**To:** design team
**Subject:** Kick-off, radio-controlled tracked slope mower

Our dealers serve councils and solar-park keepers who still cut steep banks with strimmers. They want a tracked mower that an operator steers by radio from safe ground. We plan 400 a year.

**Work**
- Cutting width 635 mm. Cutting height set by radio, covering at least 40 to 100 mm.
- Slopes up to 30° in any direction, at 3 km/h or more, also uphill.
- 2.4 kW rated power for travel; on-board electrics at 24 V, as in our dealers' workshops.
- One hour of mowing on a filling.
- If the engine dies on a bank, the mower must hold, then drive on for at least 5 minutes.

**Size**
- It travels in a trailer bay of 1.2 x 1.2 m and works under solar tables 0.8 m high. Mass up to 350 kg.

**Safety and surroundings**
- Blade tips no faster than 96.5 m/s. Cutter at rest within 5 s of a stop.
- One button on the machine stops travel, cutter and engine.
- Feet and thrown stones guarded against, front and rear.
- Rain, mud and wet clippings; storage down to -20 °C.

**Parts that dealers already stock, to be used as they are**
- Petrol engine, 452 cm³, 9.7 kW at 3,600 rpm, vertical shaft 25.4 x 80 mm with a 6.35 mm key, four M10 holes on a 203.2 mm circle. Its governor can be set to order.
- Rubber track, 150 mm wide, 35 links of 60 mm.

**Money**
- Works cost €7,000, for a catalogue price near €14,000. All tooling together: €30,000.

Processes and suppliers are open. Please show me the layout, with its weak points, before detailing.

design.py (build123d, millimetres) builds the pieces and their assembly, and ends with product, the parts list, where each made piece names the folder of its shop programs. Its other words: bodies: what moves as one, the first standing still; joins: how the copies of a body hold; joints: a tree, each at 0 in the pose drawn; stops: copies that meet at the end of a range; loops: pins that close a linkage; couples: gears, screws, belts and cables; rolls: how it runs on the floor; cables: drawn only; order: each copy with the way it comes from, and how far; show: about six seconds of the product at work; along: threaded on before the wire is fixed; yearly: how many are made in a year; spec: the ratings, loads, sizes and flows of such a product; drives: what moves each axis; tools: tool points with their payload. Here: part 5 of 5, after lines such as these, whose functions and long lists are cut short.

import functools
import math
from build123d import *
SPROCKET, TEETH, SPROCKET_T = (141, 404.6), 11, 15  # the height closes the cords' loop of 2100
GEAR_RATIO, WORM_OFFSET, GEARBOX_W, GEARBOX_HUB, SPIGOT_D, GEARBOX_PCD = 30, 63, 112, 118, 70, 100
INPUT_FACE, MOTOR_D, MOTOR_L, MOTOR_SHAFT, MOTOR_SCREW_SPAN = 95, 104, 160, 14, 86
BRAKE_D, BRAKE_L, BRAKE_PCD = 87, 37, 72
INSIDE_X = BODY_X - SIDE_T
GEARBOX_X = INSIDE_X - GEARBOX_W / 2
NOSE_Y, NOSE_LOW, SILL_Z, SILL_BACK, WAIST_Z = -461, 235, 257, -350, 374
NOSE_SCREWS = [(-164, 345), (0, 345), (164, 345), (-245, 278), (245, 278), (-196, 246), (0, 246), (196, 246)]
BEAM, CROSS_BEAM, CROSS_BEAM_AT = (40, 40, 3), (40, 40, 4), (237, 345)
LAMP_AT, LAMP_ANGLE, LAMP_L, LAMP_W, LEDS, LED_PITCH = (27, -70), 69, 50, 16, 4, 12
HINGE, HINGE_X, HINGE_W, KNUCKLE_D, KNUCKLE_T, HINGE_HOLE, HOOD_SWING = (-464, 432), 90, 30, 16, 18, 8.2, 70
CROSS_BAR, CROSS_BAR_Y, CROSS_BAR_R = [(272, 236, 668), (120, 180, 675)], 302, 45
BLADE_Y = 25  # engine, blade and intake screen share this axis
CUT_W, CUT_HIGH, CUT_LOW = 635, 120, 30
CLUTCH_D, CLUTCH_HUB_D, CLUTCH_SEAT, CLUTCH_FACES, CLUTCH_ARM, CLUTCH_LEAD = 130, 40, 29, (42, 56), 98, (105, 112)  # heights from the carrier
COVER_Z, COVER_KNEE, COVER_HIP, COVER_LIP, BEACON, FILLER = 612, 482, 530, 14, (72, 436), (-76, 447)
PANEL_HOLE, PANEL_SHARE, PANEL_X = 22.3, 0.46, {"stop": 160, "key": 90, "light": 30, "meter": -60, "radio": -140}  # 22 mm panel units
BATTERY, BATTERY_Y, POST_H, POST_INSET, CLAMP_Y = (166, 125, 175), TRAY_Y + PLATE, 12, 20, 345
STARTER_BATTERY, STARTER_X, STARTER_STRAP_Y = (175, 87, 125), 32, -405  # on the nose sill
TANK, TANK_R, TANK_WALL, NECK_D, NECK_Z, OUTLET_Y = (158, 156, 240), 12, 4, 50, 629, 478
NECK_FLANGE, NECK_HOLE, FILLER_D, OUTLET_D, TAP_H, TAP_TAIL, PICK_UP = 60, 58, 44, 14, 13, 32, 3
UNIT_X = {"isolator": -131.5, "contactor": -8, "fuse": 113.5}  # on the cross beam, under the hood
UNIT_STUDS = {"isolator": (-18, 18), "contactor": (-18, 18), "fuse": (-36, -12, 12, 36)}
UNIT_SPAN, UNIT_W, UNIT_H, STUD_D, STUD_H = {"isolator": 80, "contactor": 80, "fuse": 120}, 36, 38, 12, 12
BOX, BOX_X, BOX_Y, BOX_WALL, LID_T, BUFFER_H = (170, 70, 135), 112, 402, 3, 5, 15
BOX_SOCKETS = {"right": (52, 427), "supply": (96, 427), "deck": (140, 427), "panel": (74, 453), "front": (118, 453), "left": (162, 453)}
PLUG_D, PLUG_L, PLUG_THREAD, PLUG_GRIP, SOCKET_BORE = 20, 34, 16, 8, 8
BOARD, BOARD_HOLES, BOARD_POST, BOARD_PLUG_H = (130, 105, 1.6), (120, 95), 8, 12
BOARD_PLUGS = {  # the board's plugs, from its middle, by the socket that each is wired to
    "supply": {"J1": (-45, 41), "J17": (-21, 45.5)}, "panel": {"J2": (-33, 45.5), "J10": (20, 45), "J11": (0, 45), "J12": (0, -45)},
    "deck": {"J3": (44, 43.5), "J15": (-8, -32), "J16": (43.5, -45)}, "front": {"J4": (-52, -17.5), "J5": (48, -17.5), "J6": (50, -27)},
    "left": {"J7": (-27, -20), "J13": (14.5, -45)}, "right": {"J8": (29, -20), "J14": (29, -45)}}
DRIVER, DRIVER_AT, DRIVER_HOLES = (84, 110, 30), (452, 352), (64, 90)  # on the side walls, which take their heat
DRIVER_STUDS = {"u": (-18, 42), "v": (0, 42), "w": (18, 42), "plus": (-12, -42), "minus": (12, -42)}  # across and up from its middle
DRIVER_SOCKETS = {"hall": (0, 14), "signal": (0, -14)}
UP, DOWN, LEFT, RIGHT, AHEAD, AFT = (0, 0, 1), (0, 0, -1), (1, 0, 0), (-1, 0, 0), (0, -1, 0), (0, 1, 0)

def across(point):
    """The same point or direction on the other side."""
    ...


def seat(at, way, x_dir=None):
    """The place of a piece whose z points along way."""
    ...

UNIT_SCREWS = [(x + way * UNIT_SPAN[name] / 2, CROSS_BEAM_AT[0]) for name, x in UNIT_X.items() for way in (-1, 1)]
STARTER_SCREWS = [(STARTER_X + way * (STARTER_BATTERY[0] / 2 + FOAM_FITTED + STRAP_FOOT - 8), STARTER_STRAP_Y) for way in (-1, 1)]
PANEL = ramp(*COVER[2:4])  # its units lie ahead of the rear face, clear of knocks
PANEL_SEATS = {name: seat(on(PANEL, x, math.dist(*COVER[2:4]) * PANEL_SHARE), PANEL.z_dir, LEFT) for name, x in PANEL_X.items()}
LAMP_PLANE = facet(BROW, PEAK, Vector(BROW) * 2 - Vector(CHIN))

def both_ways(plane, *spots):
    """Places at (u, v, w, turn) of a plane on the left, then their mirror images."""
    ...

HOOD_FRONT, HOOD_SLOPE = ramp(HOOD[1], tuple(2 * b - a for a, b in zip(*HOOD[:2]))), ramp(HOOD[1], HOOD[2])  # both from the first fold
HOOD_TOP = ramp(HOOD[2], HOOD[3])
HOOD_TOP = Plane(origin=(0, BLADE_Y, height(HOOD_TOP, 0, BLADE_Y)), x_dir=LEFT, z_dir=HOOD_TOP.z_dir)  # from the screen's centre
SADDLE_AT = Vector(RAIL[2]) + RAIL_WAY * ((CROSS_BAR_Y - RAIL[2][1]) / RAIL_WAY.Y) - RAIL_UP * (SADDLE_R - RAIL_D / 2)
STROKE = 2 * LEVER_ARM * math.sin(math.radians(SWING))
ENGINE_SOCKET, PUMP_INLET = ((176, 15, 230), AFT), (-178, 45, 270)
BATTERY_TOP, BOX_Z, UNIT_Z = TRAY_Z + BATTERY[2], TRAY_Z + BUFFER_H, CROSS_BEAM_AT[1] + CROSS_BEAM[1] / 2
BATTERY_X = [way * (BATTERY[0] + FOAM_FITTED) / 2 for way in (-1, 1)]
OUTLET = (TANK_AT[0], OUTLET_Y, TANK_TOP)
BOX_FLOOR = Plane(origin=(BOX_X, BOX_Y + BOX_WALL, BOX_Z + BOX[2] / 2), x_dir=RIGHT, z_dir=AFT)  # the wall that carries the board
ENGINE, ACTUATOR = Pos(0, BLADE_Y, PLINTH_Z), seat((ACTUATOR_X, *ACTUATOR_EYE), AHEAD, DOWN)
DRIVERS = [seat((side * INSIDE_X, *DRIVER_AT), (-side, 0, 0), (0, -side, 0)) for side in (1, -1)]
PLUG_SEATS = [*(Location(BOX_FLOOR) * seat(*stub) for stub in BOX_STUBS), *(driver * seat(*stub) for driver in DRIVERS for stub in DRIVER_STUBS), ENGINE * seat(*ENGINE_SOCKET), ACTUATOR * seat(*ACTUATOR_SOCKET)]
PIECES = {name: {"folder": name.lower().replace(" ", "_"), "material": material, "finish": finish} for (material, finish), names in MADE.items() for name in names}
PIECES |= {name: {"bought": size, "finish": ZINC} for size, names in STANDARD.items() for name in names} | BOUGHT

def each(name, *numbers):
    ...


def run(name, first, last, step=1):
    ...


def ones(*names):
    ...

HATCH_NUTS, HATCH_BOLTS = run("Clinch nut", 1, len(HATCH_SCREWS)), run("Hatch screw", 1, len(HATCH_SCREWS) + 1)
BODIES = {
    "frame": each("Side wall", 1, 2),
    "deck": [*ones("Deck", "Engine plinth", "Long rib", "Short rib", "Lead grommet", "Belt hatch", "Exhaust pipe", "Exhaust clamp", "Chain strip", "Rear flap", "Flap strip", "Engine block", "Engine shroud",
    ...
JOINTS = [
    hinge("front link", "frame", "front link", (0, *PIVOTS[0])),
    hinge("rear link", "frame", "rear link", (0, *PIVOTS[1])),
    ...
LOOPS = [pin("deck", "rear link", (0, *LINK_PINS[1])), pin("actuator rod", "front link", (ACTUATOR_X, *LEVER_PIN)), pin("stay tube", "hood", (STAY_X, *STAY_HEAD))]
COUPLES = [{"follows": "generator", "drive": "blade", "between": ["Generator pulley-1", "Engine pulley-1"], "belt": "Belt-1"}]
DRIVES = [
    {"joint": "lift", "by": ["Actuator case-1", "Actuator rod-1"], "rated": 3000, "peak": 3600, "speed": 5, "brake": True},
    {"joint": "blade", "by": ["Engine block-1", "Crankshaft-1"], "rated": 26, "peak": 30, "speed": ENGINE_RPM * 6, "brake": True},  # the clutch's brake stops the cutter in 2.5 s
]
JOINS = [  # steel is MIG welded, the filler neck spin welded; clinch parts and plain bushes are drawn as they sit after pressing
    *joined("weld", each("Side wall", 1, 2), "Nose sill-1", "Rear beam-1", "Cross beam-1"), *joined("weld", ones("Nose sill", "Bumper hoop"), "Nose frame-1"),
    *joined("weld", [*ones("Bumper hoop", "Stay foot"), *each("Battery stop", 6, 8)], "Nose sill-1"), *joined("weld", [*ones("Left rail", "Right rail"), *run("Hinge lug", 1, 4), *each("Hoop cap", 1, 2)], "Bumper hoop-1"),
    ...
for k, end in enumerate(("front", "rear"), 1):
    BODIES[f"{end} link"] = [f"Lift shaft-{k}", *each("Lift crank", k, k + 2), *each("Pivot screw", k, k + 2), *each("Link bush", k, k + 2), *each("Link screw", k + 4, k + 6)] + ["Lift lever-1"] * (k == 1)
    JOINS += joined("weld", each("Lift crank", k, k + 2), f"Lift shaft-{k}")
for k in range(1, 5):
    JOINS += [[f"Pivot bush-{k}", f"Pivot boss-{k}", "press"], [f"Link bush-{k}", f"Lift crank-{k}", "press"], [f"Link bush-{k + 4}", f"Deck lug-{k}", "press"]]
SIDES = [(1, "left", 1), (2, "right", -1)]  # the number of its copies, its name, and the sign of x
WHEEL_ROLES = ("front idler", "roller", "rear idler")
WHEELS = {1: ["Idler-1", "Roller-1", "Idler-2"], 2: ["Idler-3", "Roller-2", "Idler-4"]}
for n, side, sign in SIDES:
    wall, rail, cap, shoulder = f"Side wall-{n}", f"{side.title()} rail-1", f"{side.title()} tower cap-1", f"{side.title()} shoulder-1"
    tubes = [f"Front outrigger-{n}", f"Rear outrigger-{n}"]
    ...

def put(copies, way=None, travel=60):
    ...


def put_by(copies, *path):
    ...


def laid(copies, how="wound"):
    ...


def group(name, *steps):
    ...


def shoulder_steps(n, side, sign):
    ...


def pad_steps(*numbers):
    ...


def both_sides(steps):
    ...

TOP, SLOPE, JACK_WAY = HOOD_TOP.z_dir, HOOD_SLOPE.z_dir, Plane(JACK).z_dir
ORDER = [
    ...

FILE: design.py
    put_by(ones("Actuator case", "Actuator rod"), (0, 0, 32), (-150, 0, 0), (0, 0, 350)), put(each("Actuator pin", 1, 2), RIGHT, 200), put_by(each("Actuator nut", 1, 2), (30, 0, 0), (0, 0, 400)),
    group("generator", put(ones("Generator stator", "Generator rotor")), put("Generator pulley-1", DOWN), put("Pulley washer-1", DOWN), put("Pulley bolt-1", DOWN)),
    put_by("@generator", (0, 0, 75), (-100, 0, 0), (0, 0, 400)), put(each("Generator bolt", 1, 2), DOWN, 180), put(each("Generator nut", 1, 2), UP, 400),
    group("jack", put("Jack screw-1"), put("Jam nut-3", -JACK_WAY, 50)), put("@jack", JACK_WAY),
    group("engine", put(ones("Engine block", "Engine shroud", "Silencer", "Crankshaft")), put("Engine pulley-1", DOWN), put("Exhaust clamp-1", RIGHT)),
    put("@engine", UP, 500), put(run("Engine bolt", 1, 4), DOWN, 180), put("Exhaust pipe-1", RIGHT, 200), laid("Belt-1"),
    put(ones("Clutch hub", "Clutch field", "Clutch output"), DOWN, 150), put("Blade bolt-1", DOWN, 100), put("Belt hatch-1", DOWN, 150), put(HATCH_BOLTS, DOWN),
    group("cutter", put("Blade carrier-1"), put(each("Knife", 1, 2), DOWN), put(each("Knife bolt", 1, 2), DOWN), put(each("Knife nut", 1, 2), UP)), put("@cutter", DOWN, 150), put(each("Carrier bolt", 1, 2), DOWN),
    put("Cable grommet-1", RIGHT, 20), put("Cable grommet-2", LEFT, 20), *pad_steps(*range(7, 15)),
    put(ones("Isolator", "Contactor", "Main fuse"), UP, 300), group("battery", put("Battery-1"), *pad_steps(15)), put("@battery", UP, 400), put(["Battery-2", "Starter battery-1"], UP, 400),
    group("tank", put("Fuel tank-1"), put(["Filler neck-1", "Tank bush-1"], UP), put("Fuel tap-1", UP, 260)), put("@tank", UP, 400),
    group("clamp", put("Battery clamp-1"), *pad_steps(1, 2)), group("tank strap", put("Tank strap-1"), *pad_steps(3, 4)), group("starter strap", put("Starter strap-1"), *pad_steps(5, 6, 16, 17)),
    put("@clamp", UP, 200), put("@tank strap", UP, 200), put("@starter strap", UP, 200), put([*run("Clamp screw", 1, 4), *run("Foot screw", 1, len(UNIT_SCREWS + STARTER_SCREWS))], UP, 20),
    put(run("Plug", 1, 6), UP, 20), put("Plug-11", AFT, 20), put_by("Plug-12", (0, 20, 0), (-60, 0, 0), (0, 0, 400)),
    group("rear panel", put("Rear cover-1"), put(["Beacon-1", "Neck seal-1"], UP), put("Panel nut-1", DOWN, 20), put(ones("Stop button body", "Stop button head"), PANEL.z_dir),
          put(ones("Key switch", "Light switch", "Hour meter", "Receiver"), PANEL.z_dir), put(run("Panel nut", 2, 6), -PANEL.z_dir, 45)),
    put("@rear panel", UP, 400), put("Filler cap-1", UP), *both_sides(shoulder_steps),
    group("hood", put("Hood-1"), put(["Vent rim-1", "Hood frame-1"], -SLOPE), put(["Vent mesh-1", "Stay lug-1"], -SLOPE), put(each("Hinge knuckle", 1, 2), HOOD_FRONT.z_dir),
          put("Saddle-1", LEFT), put("Saddle-2", RIGHT), put("Cross bar-1", Vector(CROSS_BAR[0]) * 1 + across(CROSS_BAR[0]) - SADDLE_AT - across(SADDLE_AT), 120),
          group("cowl", put("Intake screen-1"), put(run("Cowl standoff", 1, 4), TOP), put("Cowl-1", -TOP)),
          put_by("@cowl", TOP * 5, HOOD_TOP.y_dir * -700), put(run("Cowl screw", 1, 4), -TOP), put(ones("Lock barrel", "Lock plug"), TOP), put("Lock nut-1", -TOP), put("Lock cam-1", -TOP), put("Cam screw-1", -TOP),
          put(ones("Gas spring tube", "Gas spring rod"), RIGHT), put("Stay pin-2", RIGHT)),
    put_by("@hood", (0, -7, 0), (0, 0, 400)), put(each("Hinge pin", 1, 2), RIGHT), put(each("Hinge nut", 1, 2), LEFT, 20), put_by("Stay pin-1", (-30, 0, 0), (0, 0, -95), (0, -200, 0)),
    put("Nose mesh-1", AHEAD), put(run("Nose screw", 1, len(NOSE_SCREWS)), AHEAD),
]

# ---------------------------------------------------------------- wiring


CABLE_BEND = 3.5  # radius of a bend, in diameters of the cable


def cable(diameter, colour, *corners):
    """A cable along straight runs, bent round each corner; a corner that names a body first moves with that body."""
    bodies, spots = zip(*((c[0], Vector(*c[1:])) if isinstance(c[0], str) else ("frame", Vector(*c)) for c in map(tuple, corners)))
    ways, radius = [(b - a).normalized() for a, b in zip(spots, spots[1:])], CABLE_BEND * diameter
    through = [(bodies[0], spots[0], ways[0])]
    for body, spot, a, b in zip(bodies[1:], spots[1:], ways, ways[1:]):
        half = math.radians(a.get_angle(b) / 2)
        back, inward_by = radius * math.tan(half), radius / math.cos(half) - radius
        through += [(body, spot - a * back, a), (body, spot + (b - a).normalized() * inward_by, (a + b).normalized()), (body, spot + b * back, b)]
    through.append((bodies[-1], spots[-1], ways[-1]))
    return {"d": diameter, "finish": f"{colour} rubber", "through": [[body, list(spot), list(way)] for body, spot, way in through]}


def riding(*corners):
    return [("deck", *corner) for corner in corners]


def leaving(place, start, reach, offset=(0, 0)):
    """The end of a cable at a height on a piece's axis, and its first corner straight beyond."""
    return [(place * Pos(*offset, z)).position for z in (start, start + reach)]


def from_box(name, z, offset=(0, 0)):
    """Up from a plug on the control box."""
    x, y = (a + b for a, b in zip(BOX_SOCKETS[name], offset))
    return [(x, y, BOX_TOP + PLUG_L), (x, y, z)]


def from_socket(name):
    """From the pins of a socket down into the control box."""
    return [(*BOX_SOCKETS[name], z) for z in (BOX_TOP + PLUG_GRIP + 0.5, BOX_TOP - 15)]


def to_board(name, spot):
    """From the pins of a socket, over the relays and down to a plug on the board."""
    return [*from_socket(name), *leaving(Location(BOX_FLOOR), BOARD_POST + BOARD[2] + BOARD_PLUG_H, 18, spot)[::-1]]


def from_driver(n, name, x):
    """From a stud or a plug of a motor driver, inboard as far as x."""
    spot, high = (DRIVER_STUDS[name], STUD_H) if name in DRIVER_STUDS else (DRIVER_SOCKETS[name], PLUG_L)
    return leaving(DRIVERS[n - 1], DRIVER[2] + high, INSIDE_X - DRIVER[2] - high - x, spot)


def from_stud(unit, k, way, reach):
    """From the top or the side of a stud on the cross beam."""
    way = Vector(*way).normalized()
    start = Vector(UNIT_X[unit] + UNIT_STUDS[unit][k], BEAM_Y, UNIT_Z + UNIT_H + STUD_H / 2) + way * STUD_D / 2
    return [start, start + way * reach]


def under_motor(sign, x, y, radius=MOTOR_D / 2 - 5):
    return sign * x, y, SPROCKET[1] + WORM_OFFSET - math.sqrt(radius**2 - (GEARBOX_X - x) ** 2)


def behind(name, offset, above=0):
    """A terminal on the barrel of a panel unit."""
    return (PANEL_SEATS[name] * Pos(offset, -above, -17)).position


BOX_TOP, BEAM_Y = BOX_Z + BOX[2], CROSS_BEAM_AT[0]
POST_Y, POST_Z, POST_X = BATTERY_Y + POST_INSET, BATTERY_TOP + POST_H / 2, [BATTERY_X[1] + way * (BATTERY[0] / 2 - POST_INSET) for way in (-1, 1)]
STARTER_POST, STARTER_POST_X = (SILL_BACK - POST_INSET, SILL_Z + STARTER_BATTERY[2] + POST_H / 2), [STARTER_X + way * (STARTER_BATTERY[0] / 2 - POST_INSET) for way in (-1, 1)]
LAMPS = both_ways(LAMP_PLANE, (*LAMP_AT, 0, LAMP_ANGLE))
ENGINE_PLUG, ACTUATOR_PLUG = PLUG_SEATS[-2:]

# Rails:
#   24 V, 150 A fuse: two 12 V 26 Ah batteries in series, on 25 mm2 cable; plus through the fuse box and the contactor, minus through the isolator; 16 mm2 on to each motor driver.
#   28 V, 70 A fuse: the generator's 54 A, on 10 mm2 cable; it carries level work, and the batteries add the rest on a bank.
#   24 V, 15 A fuse: through the key switch to the control board, which has a 10 A fuse of its own, and a return of its own to the isolator.
#   24 V, 5 A, RUN: from the board through both contacts of the stop button in series, and back.
#   5 V, 0.5 A: the board's regulator, for its controller, the tilt sensor, the actuator's potentiometer and the receiver.
#   5 V, 3 A: a second regulator, for the throttle servo alone.
#   12 V, 90 A while cranking: the starter battery, charged by the engine's own coil.
# Loads:
#   each track motor (59 A, 100 A peak, 3 x 6 mm2 in silicone) and its Hall sensors hang on its own driver, which takes its speed from the board; a resistor keeps motor current out of the signal's earth;
#   RUN feeds the contactor's coil, both drivers' enable, both track brakes (0.8 A each), the blade clutch (1.9 A), the lift's relays and the engine's start and ignition relays;
#   so the stop button, without the controller, cuts the drives, closes all three brakes and stops lift and engine; the board senses it and waits for a new start;
#   the board also switches each of them in its return: at loss of the radio, and at a tilt of 45 degrees, or of 38 nose up;
#   the actuator (5 A) hangs on the board's two reversing relays, the receiver on its pulse input, and lamps, beacon and throttle servo on its outputs.
# The runs are tied to beam, walls and gearboxes every 200 mm, and the fuel hose has a clip at each end; ties, clips and terminal boots aren't drawn
CABLES = [
    cable(10, "red", (7 - POST_X[0], POST_Y, POST_Z), (POST_X[0] - 7, POST_Y, POST_Z)),  # battery link
    cable(10, "red", *from_stud("fuse", 3, UP, 59), (POST_X[1], POST_Y - 7, POST_Z)),  # battery plus
    cable(10, "black", *from_stud("isolator", 0, UP, 59), (-POST_X[1], POST_Y - 7, POST_Z)),  # battery minus
    cable(10, "red", from_stud("fuse", 0, RIGHT, 0)[0], from_stud("contactor", 1, LEFT, 0)[0]),  # 150 A fuse to the contactor
    cable(8, "red", *from_stud("contactor", 0, (1, -1, 0), 33), (185, 209, 409), (232, 262, 400), (232, 370, 380), *from_driver(1, "plus", 232)[::-1]),  # left driver
    cable(8, "black", *from_stud("isolator", 1, (1, -1, 0), 33), (-50, 209, 397), (190, 209, 397), (244, 262, 385), (244, 340, 360), *from_driver(1, "minus", 244)[::-1]),
    cable(8, "red", *from_stud("contactor", 0, (-1, -1, 0), 33), (-85, 209, 422), (-185, 209, 422), (-244, 275, 395), (-244, 340, 360), *from_driver(2, "plus", 244)[::-1]),  # right driver
    cable(8, "black", *from_stud("isolator", 1, (-1, -1, 0), 33), (-180, 209, 409), (-231, 262, 380), (-231, 370, 360), *from_driver(2, "minus", 231)[::-1]),
    cable(7, "red", *from_stud("fuse", 1, UP, 36), (128, 188, 446), (196, 185, 350), (196, 120, 330), *riding((196, -30, 382), (196, -100, 345), (190, -135.4, 345))),  # generator
    cable(7, "black", *from_stud("isolator", 1, UP, 28), (60, 205, 425), (130, 196, 400), (206, 196, 335), (206, 120, 318), *riding((206, -30, 370), (206, -100, 333), (200, -140.2, 333))),
    cable(4, "red", *from_box("supply", 505, (5, 0)), (125.5, 300, 505), *from_stud("fuse", 2, UP, 90)[::-1]),  # 15 A fuse to the control box
    cable(4, "black", *from_box("supply", 505, (-5, -2)), (60, 372, 505), (-75, 252, 505), (-75, 252, 409), from_stud("isolator", 1, (5, 2, 0), 0)[0]),  # the control box's return
    cable(4, "black", *from_box("supply", 512, (0, 4)), (70, 340, 512), (UNIT_X["contactor"], BEAM_Y, 512), (UNIT_X["contactor"], BEAM_Y, UNIT_Z + UNIT_H)),  # contactor's coil
    cable(5, "grey", *from_box("left", 505, (0, 4)), (238, 470, 505), *from_driver(1, "signal", 244)[::-1]),  # left driver's speed and enable
    cable(4, "black", *from_box("left", 497, (0, -4)), (205, 460, 497), (265, 460, 490), (265, SPROCKET[0] + INPUT_FACE + MOTOR_L + BRAKE_L, 490)),  # left brake
    cable(5, "grey", *from_box("right", 520, (4, 0)), (40, 305, 520), (-190, 305, 500), (-195, 250, 470), (-195, 250, 371), (-225, 254, 369), (-257, 290, 360), (-257, 340, 338), *from_driver(2, "signal", 257)[::-1]),  # right driver's speed and enable
    cable(4, "black", *from_box("right", 520, (-4, 0)), (32, 313, 520), (-198, 313, 500), (-204, 255, 470), (-204, 255, 393), (-290, 255, 390), (-290, 415, 385), under_motor(-1, 290, 415, BRAKE_D / 2)),  # right brake
    cable(7, "black", *from_box("deck", 515), (170, 300, 505), *riding((176, 170, 548), *leaving(ENGINE_PLUG, PLUG_L, 30)[::-1])),  # start, ignition, throttle and clutch
    cable(4, "black", *riding(*leaving(ENGINE_PLUG, PLUG_L, 18, (-6, 0)), (150, 115, 400), (*CLUTCH_LEAD, 340), (*CLUTCH_LEAD, 216), (50, 66.5, 216))),  # on to the clutch
    cable(5, "black", *from_box("front", 526, (4, 0)), (190, 380, 526), (200, 250, 500), (222, 200, 480), (222, 45, 480), *(("actuator case", *p) for p in leaving(ACTUATOR_PLUG, PLUG_L, 50)[::-1])),  # actuator
    cable(5, "black", *from_box("front", 533, (-4, 0)), (190, 380, 533), (200, 250, 507), (222, 200, 487), (222, 45, 487), (325, -20, 440), (325, -280, 420), *leaving(LAMPS[0], -22, -30, (12, 0))[::-1]),  # left lamp
    cable(4, "black", *leaving(LAMPS[0], -22, -20, (-12, 0)), (200, -448, 335), (-200, -448, 335), *leaving(LAMPS[1], -22, -20, (12, 0))[::-1]),  # on to the right lamp
    cable(8, "black", *from_box("panel", 508), (60, 520, 508), (60, 520, 320), (190, 520, 320), (190, 520, 460), *leaving(PANEL_SEATS["stop"], -42, -30)[::-1]),  # panel loom, with slack to lift the cover off
    *(cable(5, "black", behind(a, -10), behind(b, 10)) for a, b in zip(PANEL_X, list(PANEL_X)[1:-1])),  # the loom runs on from switch to switch, and to the meter
    cable(3, "black", *from_box("panel", 498, (7, 0)), (85, 495, 498), (85, 495, 360), (115, 495, 360), (115, 495, 500), (*BEACON, 545), (*BEACON, COVER_Z - 16)),  # beacon
    cable(3, "grey", *from_box("panel", 498, (-7, 0)), (48, 495, 498), (48, 495, 360), (22, 495, 360), (22, 495, 490), (10, 470, 560), (-20, 485, 585), behind("radio", 0, 32), behind("radio", 0, 10)),  # receiver
    *(cable(2, "black", *to_board(name, spot)) for name, plugs in BOARD_PLUGS.items() for spot in plugs.values()),  # from each socket to the board
    cable(2, "red", *from_socket("supply"), *from_socket("panel")[::-1]),  # the controls' plus, on to the panel loom and the key switch
    cable(2, "red", *to_board("panel", BOARD_PLUGS["supply"]["J1"])),  # and back from the key switch to the board; only the return comes straight from the supply's socket
    cable(8, "red", (STARTER_POST_X[0] - 7, *STARTER_POST), (-110, *STARTER_POST), (-200, -370, 338), (-331, -370, 338), (-331, -110, 338), *riding((-235, 10, 388), (-200, 45, 385), (-179.6, 59.4, 385))),  # starter solenoid
    cable(8, "black", (STARTER_POST_X[1] - 5, STARTER_POST[0] + 5, STARTER_POST[1]), (65, -338, STARTER_POST[1]), (-150, -340, 327), (-331, -340, 327), (-331, -150, 327),
          *riding((-225, -30, 375), (-170, -5, 350), (-122.3, 3.4, 350))),  # engine earth
    cable(11, "black", (OUTLET[0] - TAP_TAIL, OUTLET[1], OUTLET[2] + TAP_H), (-172, 480, 546), (-203, 475, 524), (-262, 470, 524), (-238, 310, 531),
          *riding((-182, 140, 572), *leaving(ENGINE * seat(PUMP_INLET, AFT), 0, 25)[::-1])),  # fuel hose, outside the battery bay
]
for n, side, sign in SIDES:
    phases = sorted("uvw", key=lambda name: from_driver(n, name, 0)[0].Y)
    for name, x in [*zip(phases, (279, 272, 265)), ("hall", 256)]:  # motor phases and Hall sensors
        start, corner = from_driver(n, name, x)
        CABLES.append(cable(5, "black" if name == "hall" else "orange", start, corner, (sign * x, 385, corner.Z), under_motor(sign, x, 385)))

product = {
    "name": "Tracked slope mower, 635 mm cut",
    "yearly": 400,
    "pieces": PIECES,
    "bodies": BODIES,
    "joins": JOINS,
    "joints": JOINTS,
    "loops": LOOPS,
    "couples": COUPLES,
    "drives": DRIVES,
    "stops": [{"joint": "hood", "at": 0, "between": ["Saddle-1", "Left rail-1"]}, {"joint": "hood", "at": HOOD_SWING, "between": ["Gas spring rod-1", "Gas spring tube-1"]}],
    "rolls": {"along": list(AHEAD), "wheels": [[f"{side} {WHEEL_ROLES[k]}", WHEELS[n][k]] for n, side, _ in SIDES for k in (0, 2)], "driven_by": "left front idler"},
    "tools": [{"on": "Blade carrier-1", "at": [0, BLADE_Y, CUT_HIGH], "payload_kg": 0}],
    "cables": CABLES,
    "order": ORDER,
    "show": [{"move": {"blade": 1080, "lift": -STROKE * 0.8}, "seconds": 2}, {"move": {"left track": 360, "right track": 360, "blade": 3240}, "seconds": 3, "steady": True}, {"move": {"lift": 0}, "seconds": 1}],
    "spec": {"size": [1046, 1038, 690], "grams": 293000, "volts": 24, "watts": 2400,
             "flows": [{"of": "petrol", "bar": 0, "in": [*FILLER, NECK_Z - 5], "out": [OUTLET[0] - TAP_TAIL + 3, OUTLET[1], OUTLET[2] + TAP_H], "open": {}, "bore": 5}]},
}
